**Hand-over after customer visit: desktop stapler for an office-supply chain**

The customer sells to offices that bind reports all day. They want a hand-pressed desktop stapler under their own label, 300,000 a year. Their buyers complain of staplers that bend, jam or slide about.

What it must do:
- Staple 50 sheets of 70 g/m² paper, a stack of about 4.5 mm. That takes up to 300 N at the staple, and nothing may bend for good.
- Take standard 24/8 staples: crown 12.8 mm outside, legs 8 mm, wire 0.45 mm, pitch 0.55 mm, in glued strips of 210. It must hold at least 100.
- Need a palm force no more than a tenth above the force at the staple, wherever the palm naturally rests.
- Leave at least 7 mm for the paper at rest, and reach at least 70 mm in from the sheet's edge.
- Close staples permanently, or pin sheets so that the staple pulls out easily. The user switches without tools.
- Tack notices to a board.
- Reload at the desk, and clear jams, without tools.
- Last 60,000 staples.

Limits:
- Closed size at most 170 x 42 x 75 mm, to suit their desk trays and cartons.
- At most 300 g.
- Dry offices, 5 to 40 °C. It must not scratch or slide on a polished desk.

Price: they will pay about €2.80 ex works, packing excluded. They compare on price first, so every extra piece has to earn its place.

Processes and suppliers are ours to choose.

**Design reasoning**

**What the brief fixes**

The staple sets the inner widths, and 300 N sets the strength. Of an 8 mm staple, 8 − 0.45 − 4.5 = 3.05 mm of leg is left to fold under a full stack. Cap, arm, blade, anvil and base must all carry the driving load.

**1. One pivot and a direct lever**

Hinge bracket, magazine, inner cover and arm share one 4 mm pin at the rear. The staple leaves 125 mm ahead of it.

A 2:1 linkage would ease the palm. But the blade travels 125.7 mm × sin 4.9° = 10.7 mm, so the palm would need another 10.7 mm. Added to a 69.5 mm closed height, that makes 80.2 mm, over the 75 mm limit, and it adds links and pins. The direct lever wins.

The palm rests about 119 to 134 mm from the pivot, a ratio of 0.95 to 1.07. At 119 mm the lever asks 300 × 125 / 119 = 315 N. At full stroke the return spring adds 8.8 N × 93 mm = 820 N·mm and the lift spring at most 255 N·mm, together 1075 / 119 = 9 N. That makes 324 N, 8 % over the staple force. A pad 14 mm further back would put the palm at 105 mm, 19 % over by the lever alone.

The price is a cap nose that reaches past the front of the anvil and hides from above where the staple lands. The palm force weighs more. The cap also carries the palm ahead of the arm's nose, so its ribs and barbs have to be load-tested there; and the palm force has to be measured where users' hands really rest.

**2. Half a strip, loaded from above**

A full strip is 210 × 0.55 = 115.5 mm. With a 52 mm follower and its 12 mm tail, that is 179.5 mm, already over the 170 mm limit. I take half a strip: the 61.5 mm bay holds 111 staples.

A drawer pulled out at the rear loses, because the pivot pin crosses the channel at the rail's height. Instead the cover lifts with the arm, up to 167.5°, and the strip is laid in.

**3. Letting out one staple at a time**

The magazine is 13.3 mm wide inside, 0.25 mm a side over the crown. Staples ride on an 11.1 mm rail. The exit gap is 0.7 mm: wider than the 0.46 mm blade, narrower than two wires at 0.9 mm. The rail ends at the same gap and carries the second staple while the first is sheared off.

The feed spring pulls with about 1.5 N when empty and 4.8 N when full. It is anchored on the cover, so opening the head draws the follower back by itself.

**4. Clamp first, then drive**

Two springs set the order. About the pivot, the lift spring gives at most 8.5 N × 30 mm = 255 N·mm. The return spring starts at 5.8 N × 93 mm = 540 N·mm. So the magazine comes down on the paper before the blade moves.

At rest the toes of the magazine stand 9.0 mm above the anvil. A dimple in each cheek of the hinge bracket limits the rise. Pulled past the dimples, the head swings back 184.5° for tacking and for clearing jams.

**5. A blade guided against skipping and buckling**

The blade is hardened spring strip, 12.6 x 0.46 mm. At the rivet holes 8.4 × 0.46 = 3.9 mm² remains, so 300 N gives 78 MPa. Two 2 mm rivets carry it at 300/6.28 = 48 MPa in shear.

The blade leans 1° forward, so its tip stays sprung against the front wall and meets only the first staple. The cover's front edges back it up. Hinged at both ends, its slotted 22.6 mm would buckle at about 300 N; how far the riveted end and this backing raise that has to be worked out. The cover's lug passes through a slot in the blade: the slot's lower end stops the arm's return, and lifts the cover for loading.

**6. Hitting the pockets**

After coating, the magazine has about 0.02 mm of play a side at the pivot and 0.11 mm at the cheeks' beads, 35 mm ahead. At the staple that grows to about 0.44 mm. The staple's 0.25 mm in the magazine and the stud's 0.1 mm in the deck make it 0.79 mm at worst. The clinching pockets begin 1.0 mm outside the leg's centre, and their 28° ramps turn inward a leg up to 0.6 mm off. So the beads' play must shrink or the ramps grow.

The anvil is a 27.5 mm disc with two pairs of pockets, one folding the legs inward and one spreading them. A push from below lifts it 1.4 mm, which frees its 0.9 mm pips from the deck for half a turn. A sliding anvil would need guides and a detent; here one spring and one stud do both jobs.

**7. A frame of thin sheet**

Base, hinge bracket and arm are 1.21 mm DC01. A zinc casting with 2 mm walls would make the base about 20 g heavier and use up much of the mass still to spare.

The arm's nose carries the blade, so it is drawn in one with the side walls, and its closed corners pass the thrust into them. I estimate up to about 120 MPa in the arm at 300 N, to be confirmed by a load test.

For the price, the latch fingers and spring cheeks are cut from the DC01 pieces themselves. Separate spring-steel clips would have more margin, but they add pieces and fixing steps.

**8. Where hand and desk touch it**

The ABS cap gives the palm a domed pad and snaps on, hiding the blade's rivets. The soft TPE sole grips the desk and covers the steel edge. It is a press fit, with no screws.

**How each piece is made at 300,000 a year**

- Base and arm: blanked, drawn, trimmed, pierced after drawing, painted. They need rounded corners.
- Hinge bracket, magazine, rail, follower, cover: progressive dies. Each is cut from one gauge of sheet. The bracket is painted, the others plated.
- Anvil: DC01, blanked and coined soft, then case hardened and chromed. Its pockets are shallow with sloping sides.
- Blade: blanked from hardened strip, blackened.
- Pin and stud: cold headed in C10C, nickel plated, closed on assembly.
- Cap and sole: injection moulded, with draft.
- Springs: coiled from music wire to our sizes.
- Bought: two 3 mm and two 2 mm solid rivets.

**Order of assembly**

1. Set the bracket's two pegs in the deck, which aims it at the anvil, and rivet it.
2. Lay on the anvil, bring spring and stud up from below, and rivet the stud's end.
3. Press the lift spring on the bracket's neck.
4. Slide the follower on the rail, set both in the magazine and clinch the rail's tabs. Push the magazine down past the dimples.
5. Hook the feed spring to the follower.
6. Rivet the blade to the arm, snap on the cap, seat the return spring, and pass the cover's lug through the blade.
7. Lower this head, hook the feed spring to the cover, push the pin through and roll its tail.
8. Press on the sole.

**Check against the brief**

| Target | Verdict |
|---|---|
| 170 x 42 x 75 mm | met: 157.4 x 38 x 69.5 mm |
| 300 g | met by estimate: about 270 g; to be weighed |
| 24/8 staples, 100 held | met: 111, but a strip of 210 must be broken in two |
| 50 sheets, 300 N without a set | to be tested |
| Palm force at most a tenth over staple force | not shown: 8 % over at 119 mm ahead of the pivot, springs included, but more than a tenth behind 117 mm, and the pad runs back to 73 mm; to be measured where hands really rest, and the pad shortened if that is further back |
| Paper gap 7 mm | met: 9.0 mm |
| Reach 70 mm | met: 82 mm from the bracket's front edge |
| Permanent and pinning closures, no tools | both forms provided; once the pockets catch every leg, the closures are to be tested |
| Tacking; clearing jams without tools | the head swings back 184.5° by hand for both; the hold in a board is to be tested |
| Reloading without tools | met: the head opens 167.5° and the strip is laid in |
| 60,000 staples | to be tested |
| No scratching or sliding | to be tested |
| Dry offices, 5 to 40 °C | materials suit it; the sole's and cap's hold is to be tested at both ends |
| €2.80 | not costed, which must be done before tooling; served by sheet steel, latches cut from existing pieces, and a sole and cap without screws |

Weak spots still open:
- The latch fingers, and the cheeks when the head is pulled back for tacking, work close to or past the yield of DC01, which can be as low as 140 MPa. As plain cantilevers the fingers see about 130 MPa and the cheeks 216 MPa, so the cheeks need shallower dimples or a stronger sheet.
- A hand slipping off at full stroke may let the return spring throw the cover out of its latch. The next press latches it again, but the barbs need a firmer catch.
- Holding the follower forward with the head fully open overstretches the feed spring. It needs a spring with more travel.

design.py (build123d, millimetres) builds the pieces and their assembly, and ends with product, the parts list, where each made piece names the folder of its shop programs. Its other words: bodies: what moves as one, the first standing still; joins: how the copies of a body hold; joints: a tree, each at 0 in the pose drawn; after: joints that move first; holds_by: the pair that keeps a setting, or hand, or load; lifted: off the floor for this move; flexible: thin and springy; stops: copies that meet at the end of a range; followers: pushed along until they touch; springs: their two ends; order: each copy with the way it comes from, and how far; show: about six seconds of the product at work; set: formed after fitting; limbs: a latch, tab or flap that bends as part of its piece; carries: the load of its use; yearly: how many are made in a year; spec: the ratings, loads, sizes and flows of such a product; turn: leaves its place by turning.

FILE: design.py
"""Desk stapler for 24/8 staples, 50 sheets, drawn at rest and empty."""
from math import asin, atan2, copysign, cos, degrees, hypot, radians, sin, sqrt, tan

from build123d import *


# Standard face: staple 24/8. Magazine, rail, blade and anvil pockets are sized to it.
STAPLE_CROWN, STAPLE_LEG, STAPLE_WIRE, STAPLE_PITCH = 12.8, 8, 0.45, 0.55

# Stock sheet gauges
BASE_T = BRACKET_T = ARM_T = 1.21
MAG_T, COVER_T, RAIL_T, FOLLOWER_T, BLADE_T, ANVIL_T = 0.91, 0.76, 0.76, 0.61, 0.46, 2.28
LANCE_GAP, RIVET_PLAY, DRAFT = 0.9, 0.1, 1

# Pivot, and the angles at rest
PIVOT_X, PIVOT_Z, EAR_R = 8.3, 21.7, 5.5
PIN_D, PIN_HEAD_D, PIN_HEAD_H, PIN_RIM = 4, 6.5, 1.8, 0.3
PIN_HOLE = PIN_D + 0.15
PIN_BORE, PIN_TAIL_D, PIN_TAIL_H = 2.6, 5.6, 0.8  # the hollow tail is rolled over the arm's far ear
MAG_TILT, ARM_LIFT = 2.5, 4.9
OPEN = 167.5  # swing for loading; a hand that pushes further lays the cap on the desk
TACK = 184.5  # swing of the shut head against the base, for tacking and to clear a jam

# Sole
LENGTH, WIDTH, REAR_R, NOSE_R = 153.5, 38, 8, 18.5
SOLE_T, SOLE_WALL = 1.8, 1.1
SOLE_RIM = [(-1, 6), (11, 6.2), (32, 5.1), (53, 6.1), (71, 4), (98, SOLE_T)]
GRIP_T, GRIP_H, GRIP_FIT, FINGER_HOLE = 1.5, 2.6, 0.15, 14  # rib inside the skirt, and opening under the stud
KNURL_R, KNURL_FIT, KNURL_PITCH, KNURLS = 0.75, 0.5, 12, 10  # crush ribs round it

# Base
SKIRT_Z, DECK_Z = 4.5, 9.5
OGEE = [(2, 85), (-0.8, -65)]  # radius and turn of the shoulder, then of the hollow above it
RIVET_D, RIVET_XS = 3, (20, 46)
DOWELS, DOWEL_D, DOWEL_H, DOWEL_PLAY = [(17, 5), (49, -5)], 2.4, 0.7, 0.14  # half-sheared pegs aim the bracket at the anvil; paint fills their play

# Anvil
ANVIL_X, ANVIL_D, ANVIL_EDGE = 129, 27.5, 0.5
POCKET_X, POCKET_R, POCKET_DEPTH = 4.5, 1.8, 0.85
PINNING = (5.2, 11.2)  # entry and exit of the pockets that spread the legs
CLINCH = (7.2, 0.3)  # of those that fold the legs inward
RAMP_IN, RAMP_OUT, RAMP_R = 1.6, 1.5, 0.8  # the entry falls at 28 degrees, and turns a leg that lands up to 0.6 off
PIP_X, DENT_R = 9.7, 2.8
PIP_D, PIP_H, PIP_HOLE = 3, 0.9, 3.4
TENON_HEAD_D, PUNCH_MARK = 4.4, 0.4
TENON_D, STUD_D, STUD_HOLE, COLLAR_D, ANVIL_LIFT = 3, 4.5, 4.7, 5.8, 1.4
BUTTON_D, BUTTON_Z, BUTTON_H = 9, 1, 1.2

# Hinge bracket
BRACKET_X0, BRACKET_X1, BRACKET_R = 14, 51.5, 1
CHEEK_X, CHEEK_Y, CHEEK_FOOT, CHEEK_R = 47.2, 9.8, 12.3, 2.5
CHEEK_HOLE, CHEEK_HOLE_D = (18.2, 15.9), 2.2
BEAD_X, BEAD_Z, BEAD_L = 43.5, 19.8, 7.5
BEAD_W = 2  # a narrower bead would split
BOSS_D, BOSS_PLAY, BEAD_PLAY = 6.7, 0.06, 0.15  # bosses and beads keep the magazine over the anvil; the beads leave room for paint and for the bends' scatter
DETENT_D, DETENT_GRIP = 2.8, 0.2  # a dimple in each cheek snaps over the magazine's wall and limits its rise
DETENT_Z = PIVOT_Z + (EAR_R + DETENT_D / 2 + DETENT_GRIP) / cos(radians(MAG_TILT)) + (BEAD_X - PIVOT_X) * tan(radians(MAG_TILT))
NECK_X, NECK_D, NECK_H = 38, 5.7, 1.6  # an extruded neck, on which the lift spring's end coil is tight

# Magazine; it, the rail, the follower and the cover are measured from the pivot, along the floor
MAG_IN, MAG_R, MAG_TOP, MAG_NOSE = STAPLE_CROWN + 0.5, 0.7, 10.3, 126.6
MAG_Y, MAG_FLOOR, WALL_X = MAG_IN / 2 + MAG_T, MAG_T - EAR_R, MAG_NOSE - MAG_T
CHEEK_GAP = CHEEK_Y - BRACKET_T - MAG_Y
BOSS_H, BEAD_H, DETENT_H = CHEEK_GAP - BOSS_PLAY, CHEEK_GAP - BEAD_PLAY, CHEEK_GAP + DETENT_GRIP
WINDOW, WINDOW_L, WINDOW_W = (115.4, -1.2), 7.2, 2.2
NOTCH_X, NOTCH_H = (114, 119), 0.8
TOE_X, TOE_Z = 124, -EAR_R - 0.8  # the walls reach below the floor at the nose, and guide the staple's legs down to the paper
RELIEF = 1  # slit between each toe and the floor's bend
EXIT_GAP, EXIT_Y = 0.7, 4.2  # the floor ends in a tongue that lies between the legs
FOLD_R, SEAM = 0.46, 0.05  # front wall
DOVETAIL_Z, DOVETAIL_NECK, DOVETAIL_HEAD, DOVETAIL_L = -1.5, 2.8, 5, 2  # locks its two flaps
FLARE_Y, FLARE_L, FLARE = (2.3, 6), 2, 30  # two horns on the front wall lead the blade in
FLOOR_X0, FLOOR_X1 = 1, WALL_X - EXIT_GAP
RISE_X, FINGER_X, FINGER_Z, SLIT_W = 42, (53, 92), (8.65, 16.5), 1.7  # spring fingers that latch the cover, flush with the walls
STOP, STOP_D, STOP_H = (10.6, -0.5), 2, 0.9  # dimples that end the follower's way back
SEAT_D, SEAT_H, LIFT_X = 4, 1, NECK_X - PIVOT_X  # bosses that centre the springs

# Staple rail
RAIL_W, RAIL_R, RAIL_X0, RAIL_X1 = 11.1, 0.6, 13, FLOOR_X1  # its end carries the second staple while the first is sheared off
RAIL_TOP, RAIL_EDGE = MAG_FLOOR + 0.3 + STAPLE_LEG - STAPLE_WIRE, MAG_FLOOR + 1.4
FOOT_XS, FOOT_W, TAB_W, TAB_L, TAB_PLAY = (20, 103), 4.6, 2.8, 2.2, 0.1

# Follower
FOLLOWER_L, FOLLOWER_R, TAIL_L, GUIDE_L, GUIDE_Y = 52, 0.45, 12, 24, 4.2
FOLLOWER_X1, FOLLOWER_Y = WALL_X - STAPLE_PITCH / 2, RAIL_W / 2 + 0.2 + FOLLOWER_T  # it pins the last staple to the front wall
FOLLOWER_X0, FOLLOWER_TOP, FOLLOWER_LOW = FOLLOWER_X1 - FOLLOWER_L, RAIL_TOP + 0.05 + FOLLOWER_T, MAG_FLOOR + 0.5
TAIL_ROOT, TAIL_R = 8.5, 1  # the tail widens toward its root: with the cover upright, the feed spring pulls across it
BROW_L, BROW_H = 0.6, 1.5  # slope by which the blade pushes it back when the magazine is empty
HOOK_W, HOOK_EYE, FEED_Z, FEED_X0, FEED_X1 = 3.8, 1.4, 7.2, FOLLOWER_X0 - TAIL_L, 120.5

COVER_Y, COVER_R, COVER_LOW, COVER_TOP = MAG_IN / 2 - 0.1, 0.6, RAIL_TOP + STAPLE_WIRE + 0.3, MAG_TOP + COVER_T
COVER_X0, HUB_R, SLOPE_X = 16, 3.8, 12
COVER_X1, COVER_TOE = WALL_X - 1.15, WALL_X - 0.8  # its front edges back the blade, and its toes keep the second staple down
LUG_W, LUG_X, SEAT_X = 3.2, MAG_NOSE + 0.3, 93
LATCH_X, LATCH_Z, LATCH_W, LATCH_L, LATCH_RISE = 89, 7.25, 4, 1.5, 30  # lanced barbs, which catch 0.6 under the magazine's fingers

# Arm; it and the cap are measured from the pivot, as they lie at the end of the stroke
ARM_Y, ARM_R, ARM_EAR_R, ARM_REAR = 11.3, 1.5, 5.1, -2
CROWN_X, CROWN_Z, CROWN_R = 137, 23.4, 750  # summit and radius of the arm's back
ARM_END, ARM_END_Z = 123, 4.2
ARM_EDGE = [(22, -3.5), (55, -0.3), (88.5, 2.7), (94, 2.5), (96.5, 3.3), (ARM_END, ARM_END_Z)]
RECESS_X, RECESS_L, RECESS_W, RECESS_H, RECESS_R = 29, 9, 5.5, 0.8, 1.6
NOSE_CORNER, NOSE_LOW = 4.8, 13  # the drawn nose carries the blade, and its closed corners take the thrust into the walls
RETURN_X, PEG_HOLE = 94, 6
CATCH, CATCH_L, CATCH_H, CATCH_TILT = (108, 15), 7, 3, 6  # windows for the cap's barbs

# Driver blade, measured along the inner face of the arm's nose
BLADE_W, BLADE_TOP, BLADE_RELIEF, BLADE_LAND, BLADE_CHAMFER = STAPLE_CROWN - 0.2, 20.3, 0.2, 2, 0.25
BLADE_X, BLADE_TIP = WALL_X + 0.05, TOE_Z + STAPLE_WIRE / 2
BLADE_LEAN = 1  # springs the tip 0.25 against the front wall, so that it meets the first staple only
SLOT_W, SLOT_R, SLOT_TOP = LUG_W + 0.3, 0.25, COVER_TOP + 0.4
BLADE_RIVET_D, BLADE_RIVET_Y, BLADE_RIVET_Z = 2, 3, 16.5
NOSE = Location((BLADE_X, 0, 0), (0, -BLADE_LEAN, 0))

# Cap
CAP_X0, CAP_NOSE, CAP_Y, CAP_LOW, CAP_WALL = 71.5, 151, 13.5, 5, 1.5
CAP_LEAN, CAP_FLARE = 12, 0.5  # of both ends, and of the sides in plan
CAP_ARCH = [(CAP_X0 - 1, 20.9), (94.5, 17), (116, CAP_LOW)]
LEDGE_X, LEDGE_Z, LEDGE_R, LEDGE_EDGE = 129, 25.9, 450, 1.2  # summit, radius and edge of the ledge round the pad
PAD_X, PAD_Y, PAD_H, PAD_SUNK = 133.3, 11.5, 5.1, 0.3  # far enough forward to keep the palm force down
RIB_X, RIB_Y, RIB_Z, RIB_T, RIB_H = 80, 5.5, 16.4, 0.9, 14  # ribs that bear on the arm's back and round its nose
GIB_X, GIB_H = 11, 9  # ribs that grip the arm's sides, measured from the barbs
PEG_D, PEG_BORE, PEG_L, PEG_DRAFT = 5.9, 4, 3.5, 1.2  # tight in the arm's hole
BARB, BARB_L, BARB_SLOPE = 0.6, 5, 15  # the sloping catch draws the cap down on its ribs
BARB_TOP = CATCH_H / 2 + 0.04 - BARB * tan(radians(BARB_SLOPE))

# Springs: wire, outside diameter, active coils, free length
LIFT_SPRING = (0.6, 8, 3, 12.5)
RETURN_SPRING = (0.6, 9, 6, 33)
FEED_SPRING = (0.45, 6, 46, 30)
ANVIL_SPRING = (0.5, 7.6, 3, 11)
END_COIL = 0.3  # the return spring's seats diverge at rest, so each end coil bears on one side; it is drawn square, this far off them

LOW = (Align.CENTER, Align.CENTER, Align.MIN)
SIDES = (1, -1)


def corners(*points):
    """The corners of the sketch in hand that lie at these points."""
    return [vertices().sort_by_distance((x, y, 0))[0] for x, y in points]


def polar(r, angle):
    return Vector(r, 0).rotate(Axis.Z, angle)


def turned(profile):
    with BuildPart() as part:
        with BuildSketch(Plane.XZ):
            Polygon(*profile, align=None)
        revolve(axis=Axis.Z)
    return part.part


def channel(half, web, way, t, r, x0, x1, depth=40):
    """A bent channel along x: the web's outside at z = web, the walls toward way."""
    with BuildPart() as part:
        with BuildSketch(Plane.YZ.offset(x0)):
            with Locations((0, web + way * depth)):
                RectangleRounded(2 * half, 2 * depth, r + t)
                RectangleRounded(2 * (half - t), 2 * (depth - t), r, mode=Mode.SUBTRACT)
            split(bisect_by=Plane.XZ.offset(-web - way * depth), keep=Keep.TOP if way > 0 else Keep.BOTTOM)
        extrude(amount=x1 - x0)
    return part.part


def bent(plane, path, t, r, width):
    """A strip of thickness t whose middle follows the path, with inside radius r."""
    with BuildPart() as part:
        with BuildSketch(plane):
            with BuildLine():
                FilletPolyline(*path, radius=r + t / 2)
            trace(line_width=t)
        extrude(amount=width / 2, both=True)
    return part.part


def emboss(face, length, width, h, t):
    """Raises a form with that flat top and walls at 45 degrees on a face of the piece in hand, and hollows it behind."""
    with BuildPart() as form:
        with BuildSketch(face):
            Circle(width / 2 + h) if length == width else SlotOverall(length + 2 * h, width + 2 * h)
        extrude(amount=h, taper=45)
    add(form.part)
    add(Pos(-t * face.z_dir) * form.part, mode=Mode.SUBTRACT)


def lance(x, way, web, down, spare, width, t, r):
    """Cuts a window in a web whose middle lies at z = web, and bends its tongue down to stand at x."""
    root, length = x - way * (r + t / 2), down + spare + 0.6 * r + t + LANCE_GAP
    with BuildPart() as window:
        with BuildSketch(Plane.XY.offset(web)):
            with Locations((root + way * (length - t) / 2, 0)):
                RectangleRounded(length, width + 2 * LANCE_GAP, 0.4)
        extrude(amount=t, both=True)
    add(window.part, mode=Mode.SUBTRACT)
    add(bent(Plane.XZ, [(root - way, web), (x, web), (x, web - down)], t, r, width))


def eye(x, t):
    """Ends a tongue in an eye for the feed spring's hook."""
    with Locations(Location((x, 0, FEED_Z), (0, 90, 0))):
        Cylinder(HOOK_W / 2, t)
        Cylinder(HOOK_EYE / 2, t, mode=Mode.SUBTRACT)


def plan(inset):
    """Outline of sole and base."""
    with BuildSketch() as sketch:
        with Locations((LENGTH / 2, 0)):
            Rectangle(LENGTH - 2 * inset, WIDTH - 2 * inset)
        fillet(vertices().group_by(Axis.X)[0], REAR_R - inset)
        fillet(vertices().group_by(Axis.X)[-1], NOSE_R - inset)
    return sketch.sketch


def make_sole():
    grip, inset = SOLE_WALL + BASE_T - GRIP_FIT, SOLE_WALL + BASE_T - KNURL_FIT + KNURL_R
    knurl = turned([(0, 0), (KNURL_R, 0), (KNURL_R - 0.03, GRIP_H - 1), (KNURL_R / 3, GRIP_H), (0, GRIP_H)])
    with BuildPart() as sole:
        extrude(plan(0), amount=DECK_Z, taper=DRAFT)
        extrude(Pos(0, 0, SOLE_T) * plan(SOLE_WALL), amount=DECK_Z, taper=-DRAFT / 2, mode=Mode.SUBTRACT)
        with BuildSketch(Plane.XZ):  # the rim waves, and runs out toward the nose
            with BuildLine():
                Spline(*SOLE_RIM, tangents=((1, 0), (1, -0.03)))
                Polyline(SOLE_RIM[-1], (LENGTH + 1, SOLE_T), (LENGTH + 1, 2 * DECK_Z), (SOLE_RIM[0][0], 2 * DECK_Z), SOLE_RIM[0])
            make_face()
        extrude(amount=WIDTH, both=True, mode=Mode.SUBTRACT)
        with BuildSketch(Plane.XY.offset(SOLE_T)):
            add(plan(grip))
            add(plan(grip + GRIP_T), mode=Mode.SUBTRACT)
        extrude(amount=GRIP_H)
        with Locations((LENGTH / 2, 0, SOLE_T)):
            with GridLocations(KNURL_PITCH, WIDTH - 2 * inset, KNURLS, 2):
                add(knurl)
            with GridLocations(LENGTH - 2 * inset, 0, 2, 1):
                add(knurl)
        with Locations((ANVIL_X, 0)):
            Hole(FINGER_HOLE / 2)
    return sole.part


def base_form(under, z0=SOLE_T):
    """All that lies within the base's outer skin, or within a skin so far under it."""
    skirt, deck, flat = SOLE_WALL + under, DECK_Z - under, REAR_R - 0.3
    with BuildPart() as form:
        with BuildSketch(Plane.YZ.shift_origin((0, -WIDTH / 2, 0)).offset(LENGTH / 2)):
            with BuildLine():
                line = Line((skirt, z0), (skirt, SKIRT_Z))
                for r, turn in OGEE:
                    line = JernArc(line @ 1, line % 1, abs(r - under), -turn)
                lean = sum(turn for _, turn in OGEE)
                line = JernArc(line @ 1, line % 1, (deck - (line @ 1).Y) / (1 - sin(radians(lean))), lean - 90)
                Polyline(line @ 1, (flat, deck), (flat, z0), (skirt, z0))
            make_face()
        sweep(path=plan(0).wire())
        extrude(Pos(0, 0, z0) * plan(flat), amount=deck - z0)
    return form.part


DECK_HOLES = [(ANVIL_X, 0, STUD_HOLE), *((ANVIL_X + s * PIP_X, 0, PIP_HOLE) for s in SIDES),
              *((x, 0, RIVET_D + RIVET_PLAY) for x in RIVET_XS), *((x, y, DOWEL_D + DOWEL_PLAY) for x, y in DOWELS)]


def make_base():
    with BuildPart() as base:
        add(base_form(0))
        add(base_form(BASE_T, 0), mode=Mode.SUBTRACT)
        for x, y, d in DECK_HOLES:
            with Locations((x, y, DECK_Z)):
                Hole(d / 2)
    return base.part


def make_bracket():
    t, top, under_ear, lobe = BRACKET_T, PIVOT_Z + EAR_R, PIVOT_Z - EAR_R, CHEEK_X - BEAD_X
    toe, instep, nape, throat = (BRACKET_X1, CHEEK_FOOT), (CHEEK_X, CHEEK_FOOT), (BEAD_X - lobe, top), (BRACKET_X0, under_ear)
    with BuildPart() as bracket:
        add(channel(CHEEK_Y, DECK_Z, 1, t, BRACKET_R, 0, BRACKET_X1))
        with BuildSketch(Plane.XZ):
            Polygon((BRACKET_X0, DECK_Z), (BRACKET_X1, DECK_Z), toe, instep, (CHEEK_X, DETENT_Z), (BEAD_X - lobe, DETENT_Z), nape,
                    (PIVOT_X, top), (PIVOT_X, under_ear), throat, align=None)
            fillet(corners(instep, nape, throat), CHEEK_R)
            fillet(corners(toe), t / 2)
            with Locations((PIVOT_X, PIVOT_Z)):
                Circle(EAR_R)
            with Locations((BEAD_X, DETENT_Z)):
                Circle(lobe)
            with Locations(CHEEK_HOLE):
                Circle(CHEEK_HOLE_D / 2, mode=Mode.SUBTRACT)
        extrude(amount=CHEEK_Y, both=True, mode=Mode.INTERSECT)
        for s in SIDES:
            inside = s * (CHEEK_Y - t)
            emboss(Plane((BEAD_X, inside, BEAD_Z), x_dir=(0, 0, 1), z_dir=(0, -s, 0)), BEAD_L, BEAD_W, BEAD_H, t)
            emboss(Plane((BEAD_X, inside, DETENT_Z), z_dir=(0, -s, 0)), DETENT_D, DETENT_D, DETENT_H, t)
            emboss(Plane((PIVOT_X, inside, PIVOT_Z), z_dir=(0, -s, 0)), BOSS_D, BOSS_D, BOSS_H, t)
        with Locations(Location((PIVOT_X, 0, PIVOT_Z), (90, 0, 0))):
            Hole(PIN_HOLE / 2)
        with Locations(*[(x, 0, DECK_Z) for x in RIVET_XS]):
            Hole((RIVET_D + RIVET_PLAY) / 2)
        with Locations((NECK_X, 0, DECK_Z)):
            Cylinder((NECK_D + t) / 2, t + NECK_H, align=LOW)
            Hole(NECK_D / 2)
        with Locations(*[(x, y, DECK_Z - DOWEL_H) for x, y in DOWELS]):
            Cylinder(DOWEL_D / 2, t, align=LOW)
            with Locations((0, 0, t)):
                Cylinder(DOWEL_D / 2, t, align=LOW, mode=Mode.SUBTRACT)
    return bracket.part


def make_rivet(d, grip):
    """Standard solid rivet, as set."""
    head, high = 0.875 * d, 0.6 * d
    with BuildPart() as rivet:
        with BuildSketch(Plane.XZ):
            with BuildLine():
                Polyline((head, 0), (d / 2, 0), (d / 2, -grip), (head, -grip))
                TangentArc((0, high), (head, 0), tangent=(1, 0))
                TangentArc((0, -grip - high), (head, -grip), tangent=(1, 0))
                Line((0, high), (0, -grip - high))
            make_face()
        revolve(axis=Axis.Z)
    return rivet.part


SINK = (TENON_HEAD_D - TENON_D) / 2


def anvil_form():
    """The coined disc, before it is pierced."""
    with BuildPart() as anvil:
        Cylinder(ANVIL_D / 2, ANVIL_T, align=LOW)
        fillet(edges().sort_by(Axis.Z)[-1], ANVIL_EDGE)
        for x, (y0, y1) in ((POCKET_X, CLINCH), (-POCKET_X, PINNING)):
            run, rim = copysign(1, y1 - y0), POCKET_R - POCKET_DEPTH
            middle, floor = (x, 0, ANVIL_T + rim), [(y0 + run * RAMP_IN, POCKET_R), (y1 - run * RAMP_OUT, POCKET_R)]
            with BuildSketch(Plane(middle, x_dir=(0, 1, 0), z_dir=(1, 0, 0))):
                Polygon((y0, 0), (y0, rim), *floor, (y1, rim), (y1, 0), align=None)
                fillet(corners(*floor), RAMP_R)
                mirror(about=Plane.YZ)
            revolve(axis=Axis(middle, (0, 1, 0)), mode=Mode.SUBTRACT)
        with Locations((PIP_X, 0), (-PIP_X, 0)):  # two dents raise the pips that locate the anvil in the deck
            with Locations((0, 0, -PIP_H)):
                Cylinder(PIP_D / 2, PIP_H, align=LOW)
            with Locations((0, 0, ANVIL_T - PIP_H + DENT_R)):
                Sphere(DENT_R, mode=Mode.SUBTRACT)
        with Locations((0, 0, ANVIL_T - SINK)):
            Cone(TENON_D / 2, TENON_HEAD_D / 2, SINK, align=LOW, mode=Mode.SUBTRACT)
    return anvil.part


def make_anvil():
    with BuildPart() as anvil:
        add(anvil_form())
        Hole((TENON_D + RIVET_PLAY) / 2)
    return anvil.part


COLLAR_Z = DECK_Z - BASE_T - ANVIL_LIFT
STUD_BODY = [(0, BUTTON_Z), (BUTTON_D / 2 - BUTTON_H / 3, BUTTON_Z), (BUTTON_D / 2, BUTTON_Z + BUTTON_H / 3), (BUTTON_D / 2, BUTTON_Z + BUTTON_H),
             (COLLAR_D / 2, BUTTON_Z + BUTTON_H), (COLLAR_D / 2, COLLAR_Z), (STUD_D / 2, COLLAR_Z), (STUD_D / 2, DECK_Z), (TENON_D / 2, DECK_Z)]


def make_anvil_stud():
    top = DECK_Z + ANVIL_T
    return turned([*STUD_BODY, (TENON_D / 2, top - SINK), (TENON_HEAD_D / 2, top), (1.5 * PUNCH_MARK, top), (0, top - PUNCH_MARK)])

def front_wall():
    """The magazine's two walls fold in at the nose and lock together."""
    t, x, y = MAG_T, MAG_NOSE - MAG_T / 2, MAG_Y - MAG_T / 2
    knee, horn = Vector(x, MAG_TOP + t / 2), polar(FLARE_L, 90 - FLARE)
    key = [(-DOVETAIL_L / 2, DOVETAIL_NECK / 2), (DOVETAIL_L / 2, DOVETAIL_HEAD / 2)]
    with BuildPart() as wall:
        add(bent(Plane.XY.offset((MAG_TOP + TOE_Z) / 2), [(TOE_X, y), (x, y), (x, -y), (TOE_X, -y)], t, FOLD_R, MAG_TOP - TOE_Z))
        with BuildSketch(Plane.YZ.offset(x)):
            with Locations((0, DOVETAIL_Z)):
                Polygon((-MAG_Y, 2 * MAG_TOP), (key[0][0], 2 * MAG_TOP), *key, (key[1][0], 0), (-MAG_Y, 0), align=None)
            mirror(about=Plane.XZ.offset(-DOVETAIL_Z))
            fillet(corners(*[(a, DOVETAIL_Z + s * b) for a, b in key for s in SIDES]), t / 2)
            seam = wire()
            offset(amount=SEAM)
            add(Face(seam), mode=Mode.SUBTRACT)
        extrude(amount=t, both=True, mode=Mode.SUBTRACT)
        for s in SIDES:
            add(bent(Plane.XZ.offset(s * sum(FLARE_Y) / 2), [(x, MAG_TOP - t), knee, knee + horn], t, FOLD_R, FLARE_Y[1] - FLARE_Y[0]))
    return wall.part

def make_magazine():
    t, wall_low, bend_end = MAG_T, MAG_FLOOR + MAG_R, TOE_X - RELIEF
    (root, tip), (low, top), (n0, n1) = FINGER_X, FINGER_Z, NOTCH_X
    notch = [(n1 + NOTCH_H, MAG_TOP), (n1, MAG_TOP - NOTCH_H), (n0, MAG_TOP - NOTCH_H), (n0 - NOTCH_H, MAG_TOP)]
    slit = [(tip + SLIT_W, MAG_TOP), (tip + SLIT_W, low - SLIT_W)]
    finger = [(tip, low), (tip, top), (RISE_X + top - MAG_TOP, top), (RISE_X, MAG_TOP), (RISE_X, EAR_R)]
    with BuildPart() as magazine:
        add(channel(MAG_Y, -EAR_R, 1, t, MAG_R, -EAR_R, TOE_X))
        with BuildSketch(Plane.XZ):
            Circle(EAR_R)
            split(bisect_by=Plane.XZ.offset(-wall_low), keep=Keep.BOTTOM)
            Polygon((0, wall_low), (FLOOR_X0, wall_low), (FLOOR_X0, -EAR_R), (bend_end, -EAR_R), (bend_end, wall_low), (TOE_X, wall_low), (TOE_X, MAG_TOP),
                    *notch, *slit, (root, low - SLIT_W), (root, low), *finger, (0, EAR_R), align=None)
            fillet(corners(*notch, *slit, *finger), t)
            with Locations((root, low - SLIT_W / 2)):
                Circle(SLIT_W / 2, mode=Mode.SUBTRACT)
            with Locations((TOE_X - RELIEF / 2, wall_low)):
                Circle(RELIEF / 2, mode=Mode.SUBTRACT)
            Circle(PIN_HOLE / 2, mode=Mode.SUBTRACT)
            with Locations(WINDOW):
                SlotOverall(WINDOW_L, WINDOW_W, mode=Mode.SUBTRACT)
        extrude(amount=MAG_Y, both=True, mode=Mode.INTERSECT)
        with BuildSketch(Plane.XY.offset(-EAR_R)):
            with Locations((bend_end, 0)):
                RectangleRounded(2 * (FLOOR_X1 - bend_end), 2 * EXIT_Y, t / 2)
        extrude(amount=t)
        add(front_wall())
        for s in SIDES:
            emboss(Plane((STOP[0], s * MAG_IN / 2, STOP[1]), z_dir=(0, -s, 0)), STOP_D, STOP_D, STOP_H, t)
        emboss(Plane((LIFT_X, 0, -EAR_R), z_dir=(0, 0, -1)), SEAT_D, SEAT_D, SEAT_H, t)
        with Locations(*[(x + TAB_PLAY, 0, -EAR_R) for x in FOOT_XS]):  # each tab is clinched round its slot's rear edge, which places the rail
            Box(RAIL_T + 2 * TAB_PLAY, TAB_W + 2 * TAB_PLAY, 2 * t, mode=Mode.SUBTRACT)
    return magazine.part


def make_rail(clinched=True):
    t, web, under, stop_x = RAIL_T, RAIL_TOP - RAIL_T / 2, -EAR_R - RAIL_T / 2, FOLLOWER_X0 + GUIDE_L
    with BuildPart() as rail:
        add(channel(RAIL_W / 2, RAIL_TOP, -1, t, RAIL_R, RAIL_X0, RAIL_X1))
        with BuildSketch(Plane.XZ):  # the legs stand on the floor in front, and there stop the follower's lips
            Polygon((RAIL_X0, RAIL_EDGE), (stop_x, RAIL_EDGE), (stop_x, MAG_FLOOR), (RAIL_X1, MAG_FLOOR), (RAIL_X1, RAIL_TOP), (RAIL_X0, RAIL_TOP), align=None)
            fillet(corners((RAIL_X0, RAIL_EDGE)), t)
        extrude(amount=RAIL_W, both=True, mode=Mode.INTERSECT)
        for x in FOOT_XS:  # two feet stand on the floor; their tabs are clinched under it
            lance(x, 1, web, web - MAG_FLOOR, MAG_FLOOR - under + TAB_L, FOOT_W, t, RAIL_R)
            if clinched:
                add(bent(Plane.XZ, [(x, MAG_FLOOR), (x, under), (x - TAB_L, under)], t, TAB_PLAY, TAB_W))
            else:
                with Locations((x, 0, MAG_FLOOR)):
                    Box(t, TAB_W, MAG_FLOOR - under + TAB_L - t / 4, align=(Align.CENTER, Align.CENTER, Align.MAX))
    return rail.part


def make_follower():
    t, web, hook_x = FOLLOWER_T, FOLLOWER_TOP - FOLLOWER_T / 2, FEED_X0 - FOLLOWER_T / 2
    wall_low, step = FOLLOWER_LOW + 2 * t + FOLLOWER_R, FOLLOWER_X0 + GUIDE_L + 2
    wall_top, back = FOLLOWER_TOP - t - FOLLOWER_R, FOLLOWER_X1 - BROW_L
    brow = [(FOLLOWER_X1, wall_top - BROW_H), (back, wall_top), (back, FOLLOWER_TOP)]
    with BuildPart() as follower:
        add(channel(FOLLOWER_Y, FOLLOWER_TOP, -1, t, FOLLOWER_R, FOLLOWER_X0, FOLLOWER_X1))
        with BuildSketch(Plane.XZ):
            Polygon((FOLLOWER_X0, wall_low), (step, wall_low), (step + 2, FOLLOWER_LOW), (FOLLOWER_X1, FOLLOWER_LOW), *brow, (FOLLOWER_X0, FOLLOWER_TOP), align=None)
        extrude(amount=FOLLOWER_Y, both=True, mode=Mode.INTERSECT)
        for s in SIDES:  # lips run under the rail's edges
            y, z = s * (FOLLOWER_Y - t / 2), FOLLOWER_LOW + t / 2
            add(bent(Plane.YZ.offset(FOLLOWER_X0 + GUIDE_L / 2), [(y, wall_low), (y, z), (s * GUIDE_Y, z)], t, FOLLOWER_R, GUIDE_L))
        add(bent(Plane.XZ, [(FOLLOWER_X0 + 1, web), (hook_x, web), (hook_x, FEED_Z)], t, FOLLOWER_R, HOOK_W))
        with BuildSketch(Plane.XY.offset(FOLLOWER_TOP)):
            root, edge, neck = (FOLLOWER_X0, TAIL_ROOT / 2), FOLLOWER_Y - t - FOLLOWER_R, FEED_X0 + 2 * t
            Polygon((step, 0), (step, edge), (FOLLOWER_X0, edge), root, (neck, HOOK_W / 2), (neck, 0), align=None)
            fillet(corners(root), TAIL_R)
            mirror(about=Plane.XZ)
        extrude(amount=-t)
        eye(hook_x, t)
    return follower.part


SLOPE = degrees(atan2(COVER_LOW, SLOPE_X) + asin(HUB_R / hypot(SLOPE_X, COVER_LOW)))  # of the lower edge of the cover's ears


def make_cover(barbs=True):
    t, web, hook_x = COVER_T, COVER_TOP - COVER_T / 2, FEED_X1 + COVER_T / 2
    heel, notch = (polar(r, degrees(asin(FLOOR_X0 / r)) - 90 - OPEN) for r in (EAR_R, HUB_R))  # meets the end of the magazine's floor when open
    hub, back = polar(HUB_R, SLOPE - 90), polar(EAR_R, 105)
    with BuildPart() as cover:
        add(channel(COVER_Y, COVER_TOP, -1, t, COVER_R, -EAR_R, COVER_TOE))
        with BuildSketch(Plane.XZ):
            with BuildLine():
                ThreePointArc(notch, (0, -HUB_R), hub)
                Polyline(hub, (SLOPE_X, COVER_LOW), (COVER_TOE, COVER_LOW), (COVER_X1, MAG_TOP - COVER_R), (COVER_X1, COVER_TOP),
                         (COVER_X0, COVER_TOP), (COVER_X0, MAG_TOP - 1.5 * COVER_R), back)
                RadiusArc(back, heel, -EAR_R)
                Line(heel, notch)
            make_face()
            Circle(PIN_HOLE / 2, mode=Mode.SUBTRACT)
        extrude(amount=COVER_Y, both=True, mode=Mode.INTERSECT)
        for s in SIDES if barbs else ():  # a barb slides in on its face and holds with its end
            root = Vector(s * (COVER_Y - t / 2), LATCH_Z)
            with Locations((LATCH_X, root.X, LATCH_Z)):
                Box(LATCH_W, t, LATCH_L, align=LOW, mode=Mode.SUBTRACT)
            add(bent(Plane.YZ.offset(LATCH_X), [root - (0, t), root, root + polar(LATCH_L, 90 - s * LATCH_RISE)], t, t / 4, LATCH_W))
        with BuildSketch(Plane.XY.offset(MAG_TOP)):  # the lug passes through the blade and rests on the front wall
            with Locations((COVER_X1, 0)):
                RectangleRounded(2 * (LUG_X - COVER_X1), LUG_W, t / 2)
        extrude(amount=t)
        lance(hook_x, -1, web, web - FEED_Z, HOOK_W / 2, HOOK_W, t, COVER_R)
        eye(hook_x, t)
        emboss(Plane((SEAT_X, 0, COVER_TOP)), SEAT_D, SEAT_D, SEAT_H, t)
    return cover.part


BACK = Axis((CROWN_X, 0, CROWN_Z - CROWN_R), (0, -1, 0))
LEDGE = Axis((LEDGE_X, 0, LEDGE_Z - LEDGE_R), (0, -1, 0))


def back_z(x, under=0):
    """Height of the arm's back at x, or of a skin so far under it."""
    return BACK.position.Z + sqrt((CROWN_R - under) ** 2 - (x - CROWN_X) ** 2)


def across(x, axis=BACK, r=CROWN_R):
    """The plane square to the arm's back (or another arc) at x, with its origin on the arc."""
    run = axis.position.X - x
    rise = sqrt(r**2 - run**2)
    return Plane((x, 0, axis.position.Z + rise), x_dir=(0, 1, 0), z_dir=(rise, 0, run))


def arm_form(under):
    """All that lies within the arm's outer skin, or within a skin so far under it."""
    with BuildPart() as form:
        with BuildSketch(Plane(NOSE * Pos(ARM_T - under, 0, -2 * EAR_R - under))):
            Rectangle(BLADE_X + 4 * EAR_R, 2 * (ARM_Y - under), align=(Align.MAX, Align.CENTER))
            fillet(vertices().group_by(Axis.X)[-1], NOSE_CORNER - under)
        extrude(amount=2 * CROWN_Z)
        with BuildSketch(Plane.XZ.offset(-2 * ARM_Y)):
            with BuildLine():
                back = Spline([(x, back_z(x, under)) for x in range(-30, CROWN_X, 20)])
                Polyline(back @ 1, back @ 1 - (0, 2 * CROWN_Z), back @ 0 - (0, 2 * CROWN_Z), back @ 0)
            make_face()
        extrude(amount=4 * ARM_Y, mode=Mode.INTERSECT)
        fillet(faces().sort_by(Axis.Z)[-1].edges().sort_by(Axis.X)[1:], ARM_R + ARM_T - under)
        seat, proud = across(RECESS_X), 0.2
        with BuildSketch(Plane(seat.origin + seat.y_dir * (proud - under), x_dir=seat.z_dir, z_dir=-seat.y_dir)):
            RectangleRounded(RECESS_L + 2 * RECESS_H, RECESS_W + 2 * RECESS_H, RECESS_R)
        extrude(amount=RECESS_H + proud, taper=45, mode=Mode.SUBTRACT)
    return form.part


DRAW = Rot(0, -CATCH_TILT, 0)  # the way the cap leaves its mould, and the arm
PEG = Pos(RETURN_X, 0, back_z(RETURN_X)) * DRAW


def make_arm():
    knee = (ARM_END, NOSE_LOW)
    with BuildPart() as arm:
        add(arm_form(0))
        add(arm_form(ARM_T), mode=Mode.SUBTRACT)
        with BuildSketch(Plane.XZ):
            with BuildLine():
                ear = CenterArc((0, 0), ARM_EAR_R, 165, 108)
                Line(ear @ 1, ARM_EDGE[0])
                ThreePointArc(*ARM_EDGE[:3])
                Polyline(*ARM_EDGE[2:], knee, (CAP_NOSE, NOSE_LOW), (CAP_NOSE, 2 * CROWN_Z), (ARM_REAR, 2 * CROWN_Z), (ARM_REAR, back_z(ARM_REAR, -1)), ear @ 0)
            make_face()
            fillet(corners(*ARM_EDGE[2:], knee), 2)
            Circle(PIN_HOLE / 2, mode=Mode.SUBTRACT)
            with Locations(CATCH):
                RectangleRounded(CATCH_L, CATCH_H, ARM_T / 2, rotation=CATCH_TILT, mode=Mode.SUBTRACT)
        extrude(amount=2 * ARM_Y, both=True, mode=Mode.INTERSECT)
        with BuildSketch(Plane(NOSE * Plane.YZ.location)):  # a finger on the nose lands on the cover's lug and ends the stroke
            with Locations((0, COVER_TOP)):
                RectangleRounded(LUG_W, BLADE_RIVET_Z - COVER_TOP, ARM_T / 4, align=(Align.CENTER, Align.MIN))
        extrude(amount=ARM_T)
        with Locations(*[NOSE * Location((0, s * BLADE_RIVET_Y, BLADE_RIVET_Z), (0, 90, 0)) for s in SIDES]):
            Cylinder((BLADE_RIVET_D + RIVET_PLAY) / 2, 4 * ARM_T, mode=Mode.SUBTRACT)
        with Locations(PEG):
            Cylinder(PEG_HOLE / 2, 4 * ARM_T, mode=Mode.SUBTRACT)
    return arm.part


def make_blade():
    half, slot_low = BLADE_W / 2, (MAG_TOP - BLADE_X * sin(radians(ARM_LIFT))) / cos(radians(ARM_LIFT + BLADE_LEAN))
    with BuildPart() as blade:
        with BuildSketch(Plane.YZ):  # the edge is relieved in the middle, so it bears over the staple's legs
            Polygon((0, BLADE_TIP + BLADE_RELIEF), (half / 2, BLADE_TIP + BLADE_RELIEF), (half - BLADE_LAND, BLADE_TIP), (half, BLADE_TIP), (half, BLADE_TOP), (0, BLADE_TOP), align=None)
            fillet(corners((half, BLADE_TOP)), 1)
            chamfer(corners((half, BLADE_TIP)), BLADE_CHAMFER)
            mirror(about=Plane.YZ)
            with Locations((0, (slot_low + SLOT_TOP) / 2)):  # the slot's lower end meets the cover's lug and ends the return
                RectangleRounded(SLOT_W, SLOT_TOP - slot_low, SLOT_R, mode=Mode.SUBTRACT)
            with Locations(*[(s * BLADE_RIVET_Y, BLADE_RIVET_Z) for s in SIDES]):
                Circle((BLADE_RIVET_D + RIVET_PLAY) / 2, mode=Mode.SUBTRACT)
        extrude(amount=-BLADE_T)
    return blade.part


def cap_form(under):
    """All that lies within the cap's outer skin, or within a skin so far under it."""
    with BuildPart() as form:
        for z in (0, LEDGE_Z + 1):  # skirt
            half = CAP_Y - under - (z - CAP_LOW) * tan(radians(DRAFT))
            nose = CAP_NOSE - under - (z - CAP_LOW) * tan(radians(CAP_LEAN))
            with BuildSketch(Plane.XY.offset(z)):
                with BuildLine():
                    arc = CenterArc((nose - half, 0), half, CAP_FLARE - 90, 180 - 2 * CAP_FLARE)
                    Polyline(arc @ 1, arc @ 1 + (arc % 1) * CAP_NOSE / 2, arc @ 0 - (arc % 0) * CAP_NOSE / 2, arc @ 0)
                make_face()
        loft(ruled=True)
        with Locations(Location(LEDGE.position, (90, 0, 0))):
            Cylinder(LEDGE_R - under, 4 * CAP_Y, mode=Mode.INTERSECT)
        if not under:
            fillet([e for e in faces().sort_by(Axis.Z)[-1].edges() if e.center().X > CAP_X0], LEDGE_EDGE)
        section = across(PAD_X, LEDGE, LEDGE_R)
        with BuildSketch(section) as pad:  # the domed pad follows the ledge and rounds off at the nose
            with Locations((0, -PAD_SUNK - under)):
                Ellipse(PAD_Y - under, PAD_H)
            split(bisect_by=Plane.XZ.offset(PAD_SUNK + under), keep=Keep.BOTTOM)
        revolve(axis=LEDGE, revolution_arc=9)
        revolve(split(pad.sketch, Plane.XZ, mode=Mode.PRIVATE), Axis(section.origin, section.y_dir), 180)
        split(bisect_by=Plane((CAP_X0 + under, 0, CAP_ARCH[0][1]), z_dir=Vector(1, 0, 0).rotate(Axis.Y, CAP_LEAN)))
    return form.part


def under_cap():
    """All that lies below the cap's arched lower edge."""
    far = 30
    with BuildPart() as below:
        with BuildSketch(Plane.XZ):
            with BuildLine():
                ThreePointArc(*CAP_ARCH)
                Polyline(CAP_ARCH[2], (CAP_NOSE + far, CAP_LOW), (CAP_NOSE + far, -far), (CAP_X0 - far, -far), (CAP_X0 - far, CAP_ARCH[0][1]), CAP_ARCH[0])
            make_face()
        extrude(amount=CAP_Y + far, both=True)
    return below.part


def cap_room():
    """The cap's hollow, less its ribs, the return spring's peg and two barbs; all lean with the mould's draw."""
    side, spread = Plane(Pos(CATCH[0], 0, CATCH[1]) * DRAW * Plane.YZ.location), RIB_H * tan(radians(PEG_DRAFT))
    with BuildPart() as inside:
        with BuildSketch(Plane(Pos(RIB_X, 0, RIB_Z) * DRAW)):
            with Locations((0, RIB_Y), (0, -RIB_Y)):
                Rectangle(CAP_NOSE - RIB_X, RIB_T, align=(Align.MIN, Align.CENTER))
        extrude(amount=RIB_H, taper=-DRAFT / 2)
        with BuildSketch(side.offset(GIB_X)):
            Polygon((CAP_Y, -GIB_H), (ARM_Y + 0.1, 2 - GIB_H), (ARM_Y - 0.1, GIB_H), (CAP_Y, GIB_H), align=None)
            mirror(about=Plane.YZ)
        extrude(amount=RIB_T / 2, both=True)
        add(arm_form(0), mode=Mode.SUBTRACT)
        with Locations(PEG * Pos(0, 0, -PEG_L)):
            Cone(PEG_D / 2, PEG_D / 2 + spread, RIB_H, align=LOW)
            Cone(PEG_BORE / 2, PEG_BORE / 2 - spread / 2, RIB_H, align=LOW, mode=Mode.SUBTRACT)
        with BuildSketch(side):  # a catch above a lead-in
            root, tip = ARM_Y + 1, ARM_Y - BARB
            Polygon((root, BARB_TOP + (root - tip) * tan(radians(BARB_SLOPE))), (tip, BARB_TOP), (tip, BARB_TOP - 0.5), (root, BARB_TOP - 4), align=None)
            mirror(about=Plane.YZ)
        extrude(amount=BARB_L / 2, both=True)
    return cap_form(CAP_WALL) - inside.part


def make_cap():
    with BuildPart() as cap:
        add(cap_form(0))
        add(cap_room(), mode=Mode.SUBTRACT)
        add(under_cap(), mode=Mode.SUBTRACT)
    return cap.part


def pin_profile(tail):
    """Head and shank, the given tail, and the floor of its bore."""
    return [(PIN_HEAD_D / 2, PIN_RIM), (PIN_HEAD_D / 2, 0), (PIN_D / 2, 0), *tail, (PIN_BORE / 2, -2 * ARM_Y), (0, PIN_BORE / 4 - 2 * ARM_Y), (0, PIN_HEAD_H)]


def make_pivot_pin(tail=None):
    ear, end = -2 * ARM_Y, -2 * ARM_Y - PIN_TAIL_H
    rolled = [(PIN_D / 2, ear), (PIN_TAIL_D / 2, ear), (PIN_TAIL_D / 2, end), (PIN_BORE / 2, end)]
    with BuildPart() as pin:
        with BuildSketch(Plane.XZ):
            with BuildLine():
                TangentArc((0, PIN_HEAD_H), (PIN_HEAD_D / 2, PIN_RIM), tangent=(1, 0))
                Polyline(*pin_profile(tail or rolled))
            make_face()
            if not tail:
                fillet(corners(*rolled[2:]), 2 * PIN_RIM)
        revolve(axis=Axis.Z)
    return pin.part


IN_MAGAZINE = Location((PIVOT_X, 0, PIVOT_Z), (0, -MAG_TILT, 0))
IN_ARM = Location((PIVOT_X, 0, PIVOT_Z), (0, -MAG_TILT - ARM_LIFT, 0))
IN_NOSE = IN_ARM * NOSE


def at(frame, x, y, z):
    return (frame * Pos(x, y, z)).position


def way(frame, x, y, z):
    return list(at(frame, x, y, z) - frame.position)


LIFT_ENDS = Vector(NECK_X, 0, DECK_Z + BRACKET_T), at(IN_MAGAZINE, LIFT_X, 0, -EAR_R)
RETURN_ENDS = at(IN_MAGAZINE, SEAT_X, 0, COVER_TOP + END_COIL), at(IN_ARM, RETURN_X, 0, back_z(RETURN_X, ARM_T) - END_COIL)
FEED_ENDS = at(IN_MAGAZINE, FEED_X0, 0, FEED_Z), at(IN_MAGAZINE, FEED_X1, 0, FEED_Z)
ANVIL_ENDS = Vector(ANVIL_X, 0, BUTTON_Z + BUTTON_H), Vector(ANVIL_X, 0, DECK_Z - BASE_T)


def between(a, b):
    return Location(Plane(a, x_dir=(0, 1, 0), z_dir=b - a))


def fitted(ends):
    return (ends[1] - ends[0]).length


def coil(spring, ends):
    wire, outer = spring[:2]
    with BuildPart() as part:
        Cylinder(outer / 2, fitted(ends), align=LOW)
        Hole(outer / 2 - wire)
    return part.part


def make_lift_spring():
    return coil(LIFT_SPRING, LIFT_ENDS)

def make_return_spring():
    return coil(RETURN_SPRING, RETURN_ENDS)


def make_feed_spring():
    return coil(FEED_SPRING, FEED_ENDS)


def make_anvil_spring():
    return coil(ANVIL_SPRING, ANVIL_ENDS)

if __name__ == "__main__":
    bracket_rivet, blade_rivet = make_rivet(RIVET_D, BASE_T + BRACKET_T), make_rivet(BLADE_RIVET_D, ARM_T + BLADE_T)
    assembly = Compound(children=[
        Location() * make_base(),  # Base-1
        Location() * make_sole(),  # Sole-1
        Location() * make_bracket(),  # Bracket-1
        *[Pos(x, 0, DECK_Z + BRACKET_T) * bracket_rivet for x in RIVET_XS],  # Bracket rivet
        Pos(ANVIL_X, 0, DECK_Z) * make_anvil(),  # Anvil-1
        Pos(ANVIL_X, 0, 0) * make_anvil_stud(),  # Anvil stud-1
        between(*ANVIL_ENDS) * make_anvil_spring(),  # Anvil spring-1
        between(*LIFT_ENDS) * make_lift_spring(),  # Lift spring-1
        IN_MAGAZINE * make_magazine(),  # Magazine-1
        IN_MAGAZINE * make_rail(),  # Rail-1
        IN_MAGAZINE * make_follower(),  # Follower-1
        between(*FEED_ENDS) * make_feed_spring(),  # Feed spring-1
        IN_MAGAZINE * make_cover(),  # Inner cover-1
        between(*RETURN_ENDS) * make_return_spring(),  # Return spring-1
        IN_ARM * make_arm(),  # Arm-1
        IN_NOSE * make_blade(),  # Driver blade-1
        *[IN_NOSE * Location((ARM_T, s * BLADE_RIVET_Y, BLADE_RIVET_Z), (0, 90, 0)) * blade_rivet for s in SIDES],  # Blade rivet
        IN_ARM * make_cap(),  # Cap-1
        Location((PIVOT_X, -ARM_Y, PIVOT_Z), (90, 0, 0)) * make_pivot_pin(),  # Pivot pin-1
    ])

HINGE = {"type": "hinge", "at": [PIVOT_X, 0, PIVOT_Z], "axis": [0, -1, 0]}
AHEAD, UP = way(IN_MAGAZINE, 1, 0, 0), way(IN_MAGAZINE, 0, 0, 1)
CLAMP = degrees(asin((DECK_Z + ANVIL_T - TOE_Z - PIVOT_Z) / MAG_NOSE)) - MAG_TILT  # without paper, the nose lies on the anvil
FEED = STOP[0] + STOP_D / 2 + STOP_H - (MAG_IN / 2 - FOLLOWER_Y) - FOLLOWER_X0
SHOVE = -0.45  # the blade pushes the follower of an empty magazine back
CHEEK_ROOT = DECK_Z + BRACKET_T + BRACKET_R
LATCHES, CHEEKS = {"far latch": 1, "near latch": -1}, {"far cheek": 1, "near cheek": -1}

product = {
    "name": "Desk stapler, 24/8",
    "yearly": 300000,
    "pieces": {
        "Base": {"folder": "base", "material": "steel DC01", "finish": "black paint"},
        "Sole": {"folder": "sole", "material": "TPE", "finish": "black plastic"},
        "Bracket": {"folder": "bracket", "material": "steel DC01", "finish": "black paint"},
        "Bracket rivet": {"bought": "RIVET 3x2.42"},
        "Anvil": {"folder": "anvil", "material": "steel DC01", "finish": "chrome"},
        "Anvil stud": {"folder": "anvil_stud", "material": "cold-heading steel C10C", "finish": "nickel", "set": True},
        "Anvil spring": {"folder": "anvil_spring", "material": "spring steel"},
        "Lift spring": {"folder": "lift_spring", "material": "spring steel"},
        "Magazine": {"folder": "magazine", "material": "steel DC01", "finish": "chrome"},
        "Rail": {"folder": "rail", "material": "steel DC01", "finish": "nickel", "set": True},
        "Follower": {"folder": "follower", "material": "steel DC01", "finish": "nickel"},
        "Feed spring": {"folder": "feed_spring", "material": "spring steel"},
        "Inner cover": {"folder": "inner_cover", "material": "steel DC01", "finish": "nickel"},
        "Return spring": {"folder": "return_spring", "material": "spring steel"},
        "Arm": {"folder": "arm", "material": "steel DC01", "finish": "black paint"},
        "Driver blade": {"folder": "driver_blade", "material": "spring steel", "finish": "blackened steel", "flexible": True},  # drawn straight, into the wall that bends it
        "Blade rivet": {"bought": "RIVET 2x1.67"},
        "Cap": {"folder": "cap", "material": "ABS", "finish": "black plastic"},
        "Pivot pin": {"folder": "pivot_pin", "material": "cold-heading steel C10C", "finish": "nickel", "set": True},
    },
    "bodies": {  # feed and return spring work between two bodies each, and are listed with the one that they ride in
        "base": ["Base-1"],
        "magazine": ["Magazine-1", "Rail-1"],
        "follower": ["Follower-1"],
        "cover": ["Inner cover-1", "Feed spring-1"],
        "arm": ["Arm-1", "Driver blade-1", "Blade rivet-1", "Blade rivet-2", "Cap-1", "Return spring-1", "Pivot pin-1"],
        "anvil": ["Anvil-1", "Anvil stud-1"],
    },
    "joins": [
        ["Sole-1", "Base-1", "press"], ["Anvil stud-1", "Anvil-1", "stake"], ["Cap-1", "Arm-1", "snap"], ["Pivot pin-1", "Arm-1", "stake"],
        ["Lift spring-1", "Bracket-1", "press"],
        ["Rail-1", "Magazine-1", "stake"],  # its tabs are bent over, not upset
    ],
    "joints": [
        # The head works below 0; pulled past the cheeks' detent it swings away, and the lift spring stays on its neck
        {"name": "clamp", **HINGE, "on": "base", "moves": "magazine", "range": [CLAMP, TACK], "holds_by": ["Magazine-1", "near cheek"], "lifted": True},
        # The feed spring draws the follower back before the cover is half open; the far latch holds as well
        {"name": "open", **HINGE, "on": "magazine", "moves": "cover", "range": [0, OPEN], "holds_by": ["Inner cover-1", "near latch"], "after": {"feed": FEED}},
        # Nothing locks the drive before the clamp: the lift spring is the weaker one and yields first
        {"name": "drive", **HINGE, "on": "cover", "moves": "arm", "range": [-ARM_LIFT, 0], "after": {"clamp": CLAMP, "feed": SHOVE}},
        {"name": "feed", "type": "slide", "on": "magazine", "moves": "follower", "at": list(FEED_ENDS[0]), "axis": AHEAD, "range": [FEED, 0]},
        {"name": "anvil", "type": "turn-slide", "on": "base", "moves": "anvil", "at": [ANVIL_X, 0, DECK_Z], "axis": [0, 0, 1],
         "range": {"slide": [0, ANVIL_LIFT], "turn": [0, 180]}, "after": {"anvil.slide": ANVIL_LIFT}},
    ],
    "limbs": [
        *({"name": name, "of": "Magazine-1", "at": list(at(IN_MAGAZINE, FINGER_X[0], s * (MAG_Y - MAG_T / 2), sum(FINGER_Z) / 2)), "axis": way(IN_MAGAZINE, 0, 0, s), "range": [0, 1.2],
           "box": [[FINGER_X[0], s * MAG_IN / 2 - 1, FINGER_Z[0] - 0.2], [FINGER_X[1] + 0.2, s * MAG_IN / 2 + 1, FINGER_Z[1] + 0.2]]} for name, s in LATCHES.items()),
        *({"name": name, "of": "Bracket-1", "at": [BEAD_X, s * (CHEEK_Y - BRACKET_T / 2), CHEEK_ROOT], "axis": [-s, 0, 0], "range": [0, 0.66],
           "box": [[0, s * CHEEK_Y - 3, CHEEK_ROOT], [BRACKET_X1, s * CHEEK_Y + 3, DETENT_Z + EAR_R]]} for name, s in CHEEKS.items()),
    ],
    "followers": [{"joint": name, "between": [name, piece], "toward": -1} for names, piece in ((LATCHES, "Inner cover-1"), (CHEEKS, "Magazine-1")) for name in names],
    "stops": [
        {"joint": "clamp", "at": TACK, "between": ["Arm-1", "Base-1"]},
        {"joint": "clamp", "at": CLAMP, "between": ["Magazine-1", "Anvil-1"]},
        {"joint": "open", "at": 0, "between": ["Inner cover-1", "Magazine-1"]},
        {"joint": "open", "at": OPEN, "between": ["Inner cover-1", "Magazine-1"]},
        {"joint": "drive", "at": 0, "between": ["Driver blade-1", "Inner cover-1"]},
        {"joint": "drive", "at": -ARM_LIFT, "between": ["Arm-1", "Inner cover-1"]},
        {"joint": "feed", "at": 0, "between": ["Follower-1", "Rail-1"]},
        {"joint": "feed", "at": FEED, "between": ["Follower-1", "Magazine-1"]},
        {"joint": "anvil.slide", "at": 0, "between": ["Anvil-1", "Base-1"]},
        {"joint": "anvil.slide", "at": ANVIL_LIFT, "between": ["Anvil stud-1", "Base-1"]},
    ],
    "springs": [
        {"copy": "Lift spring-1", "from": ["base", list(LIFT_ENDS[0])], "to": ["magazine", list(LIFT_ENDS[1])]},
        {"copy": "Return spring-1", "from": ["cover", list(RETURN_ENDS[0])], "to": ["arm", list(RETURN_ENDS[1])]},
        {"copy": "Feed spring-1", "from": ["follower", list(FEED_ENDS[0])], "to": ["cover", list(FEED_ENDS[1])]},
        {"copy": "Anvil spring-1", "from": ["anvil", list(ANVIL_ENDS[0])], "to": ["base", list(ANVIL_ENDS[1])]},
    ],
    "order": [
        {"put": ["Base-1"]},
        {"put": ["Bracket-1"], "from": [0, 0, 1], "travel": 10},
        {"put": ["Bracket rivet-1", "Bracket rivet-2"], "from": [0, 0, 1], "travel": 30},
        {"put": ["Anvil-1"], "from": [0, 0, 1], "travel": 10},
        {"put": ["Anvil spring-1"], "from": [0, 0, -1], "travel": 15},
        {"put": ["Anvil stud-1"], "from": [0, 0, -1], "travel": 20},
        {"put": ["Lift spring-1"], "from": [0, 0, 1], "travel": 25},
        {"group": "core", "steps": [{"put": ["Rail-1"]}, {"put": ["Follower-1"], "from": way(IN_MAGAZINE, -1, 0, 0), "travel": 125}]},
        {"group": "magazine", "steps": [{"put": ["Magazine-1"]}, {"put": ["@core"], "from": UP, "travel": 25}]},
        {"put": ["@magazine"], "from": UP, "travel": 30},
        {"put": ["Feed spring-1"], "from": UP, "travel": 15},  # hooked to the follower here, and to the cover as the head is lowered
        {"group": "head", "steps": [
            {"put": ["Arm-1"]},
            {"put": ["Driver blade-1"], "from": way(IN_NOSE, 0, 0, -1), "travel": 35},
            {"put": ["Blade rivet-1", "Blade rivet-2"], "from": way(IN_NOSE, 1, 0, 0), "travel": 10},
            {"put": ["Cap-1"], "from": way(IN_ARM * DRAW, 0, 0, 1), "travel": 30},
            {"put": ["Return spring-1"], "from": way(IN_ARM, 0, 0, -1), "travel": 40},
            {"put": ["Inner cover-1"], "path": [way(IN_MAGAZINE, -4, 0, 0), way(IN_MAGAZINE, 0, 0, -30)]},
        ]},
        {"put": ["@head"], "from": UP, "travel": 40},
        {"put": ["Pivot pin-1"], "from": [0, -1, 0], "travel": 35},
        {"put": ["Sole-1"], "from": [0, 0, -1], "travel": 10},
    ],
    "show": [
        {"move": {"clamp": CLAMP}, "seconds": 0.5},
        {"move": {"drive": -1, "feed": SHOVE}, "seconds": 0.15, "steady": True},
        {"move": {"drive": -ARM_LIFT}, "seconds": 0.45, "steady": True},
        {"move": {"drive": -1}, "seconds": 0.3, "steady": True},
        {"move": {"drive": 0, "feed": 0}, "seconds": 0.1, "steady": True},
        {"move": {"clamp": 0}, "seconds": 0.4},
        {"move": {"open": 55}, "seconds": 0.5, "steady": True},
        {"move": {"open": 100, "feed": FEED}, "seconds": 0.3, "steady": True},
        {"move": {"open": OPEN}, "seconds": 0.4, "steady": True},
        {"move": {"anvil.slide": ANVIL_LIFT}, "seconds": 0.2},
        {"move": {"anvil.turn": 180}, "seconds": 0.7},
        {"move": {"anvil.turn": 0}, "seconds": 0.6},
        {"move": {"anvil.slide": 0}, "seconds": 0.2},
        {"move": {"open": 90}, "seconds": 0.6, "steady": True},
        {"move": {"open": 45, "feed": 0}, "seconds": 0.3, "steady": True},
        {"move": {"open": 0}, "seconds": 0.3, "steady": True},
    ],
    "carries": [{"on": ["Anvil-1"], "newtons": 300}],
    "spec": {"size": [157.4, 38, 69.5], "grams": 270, "loads": [{"joint": "drive", "newtons": 300}, {"on": "Anvil-1", "newtons": 300, "way": [0, 0, -1]}]},
}
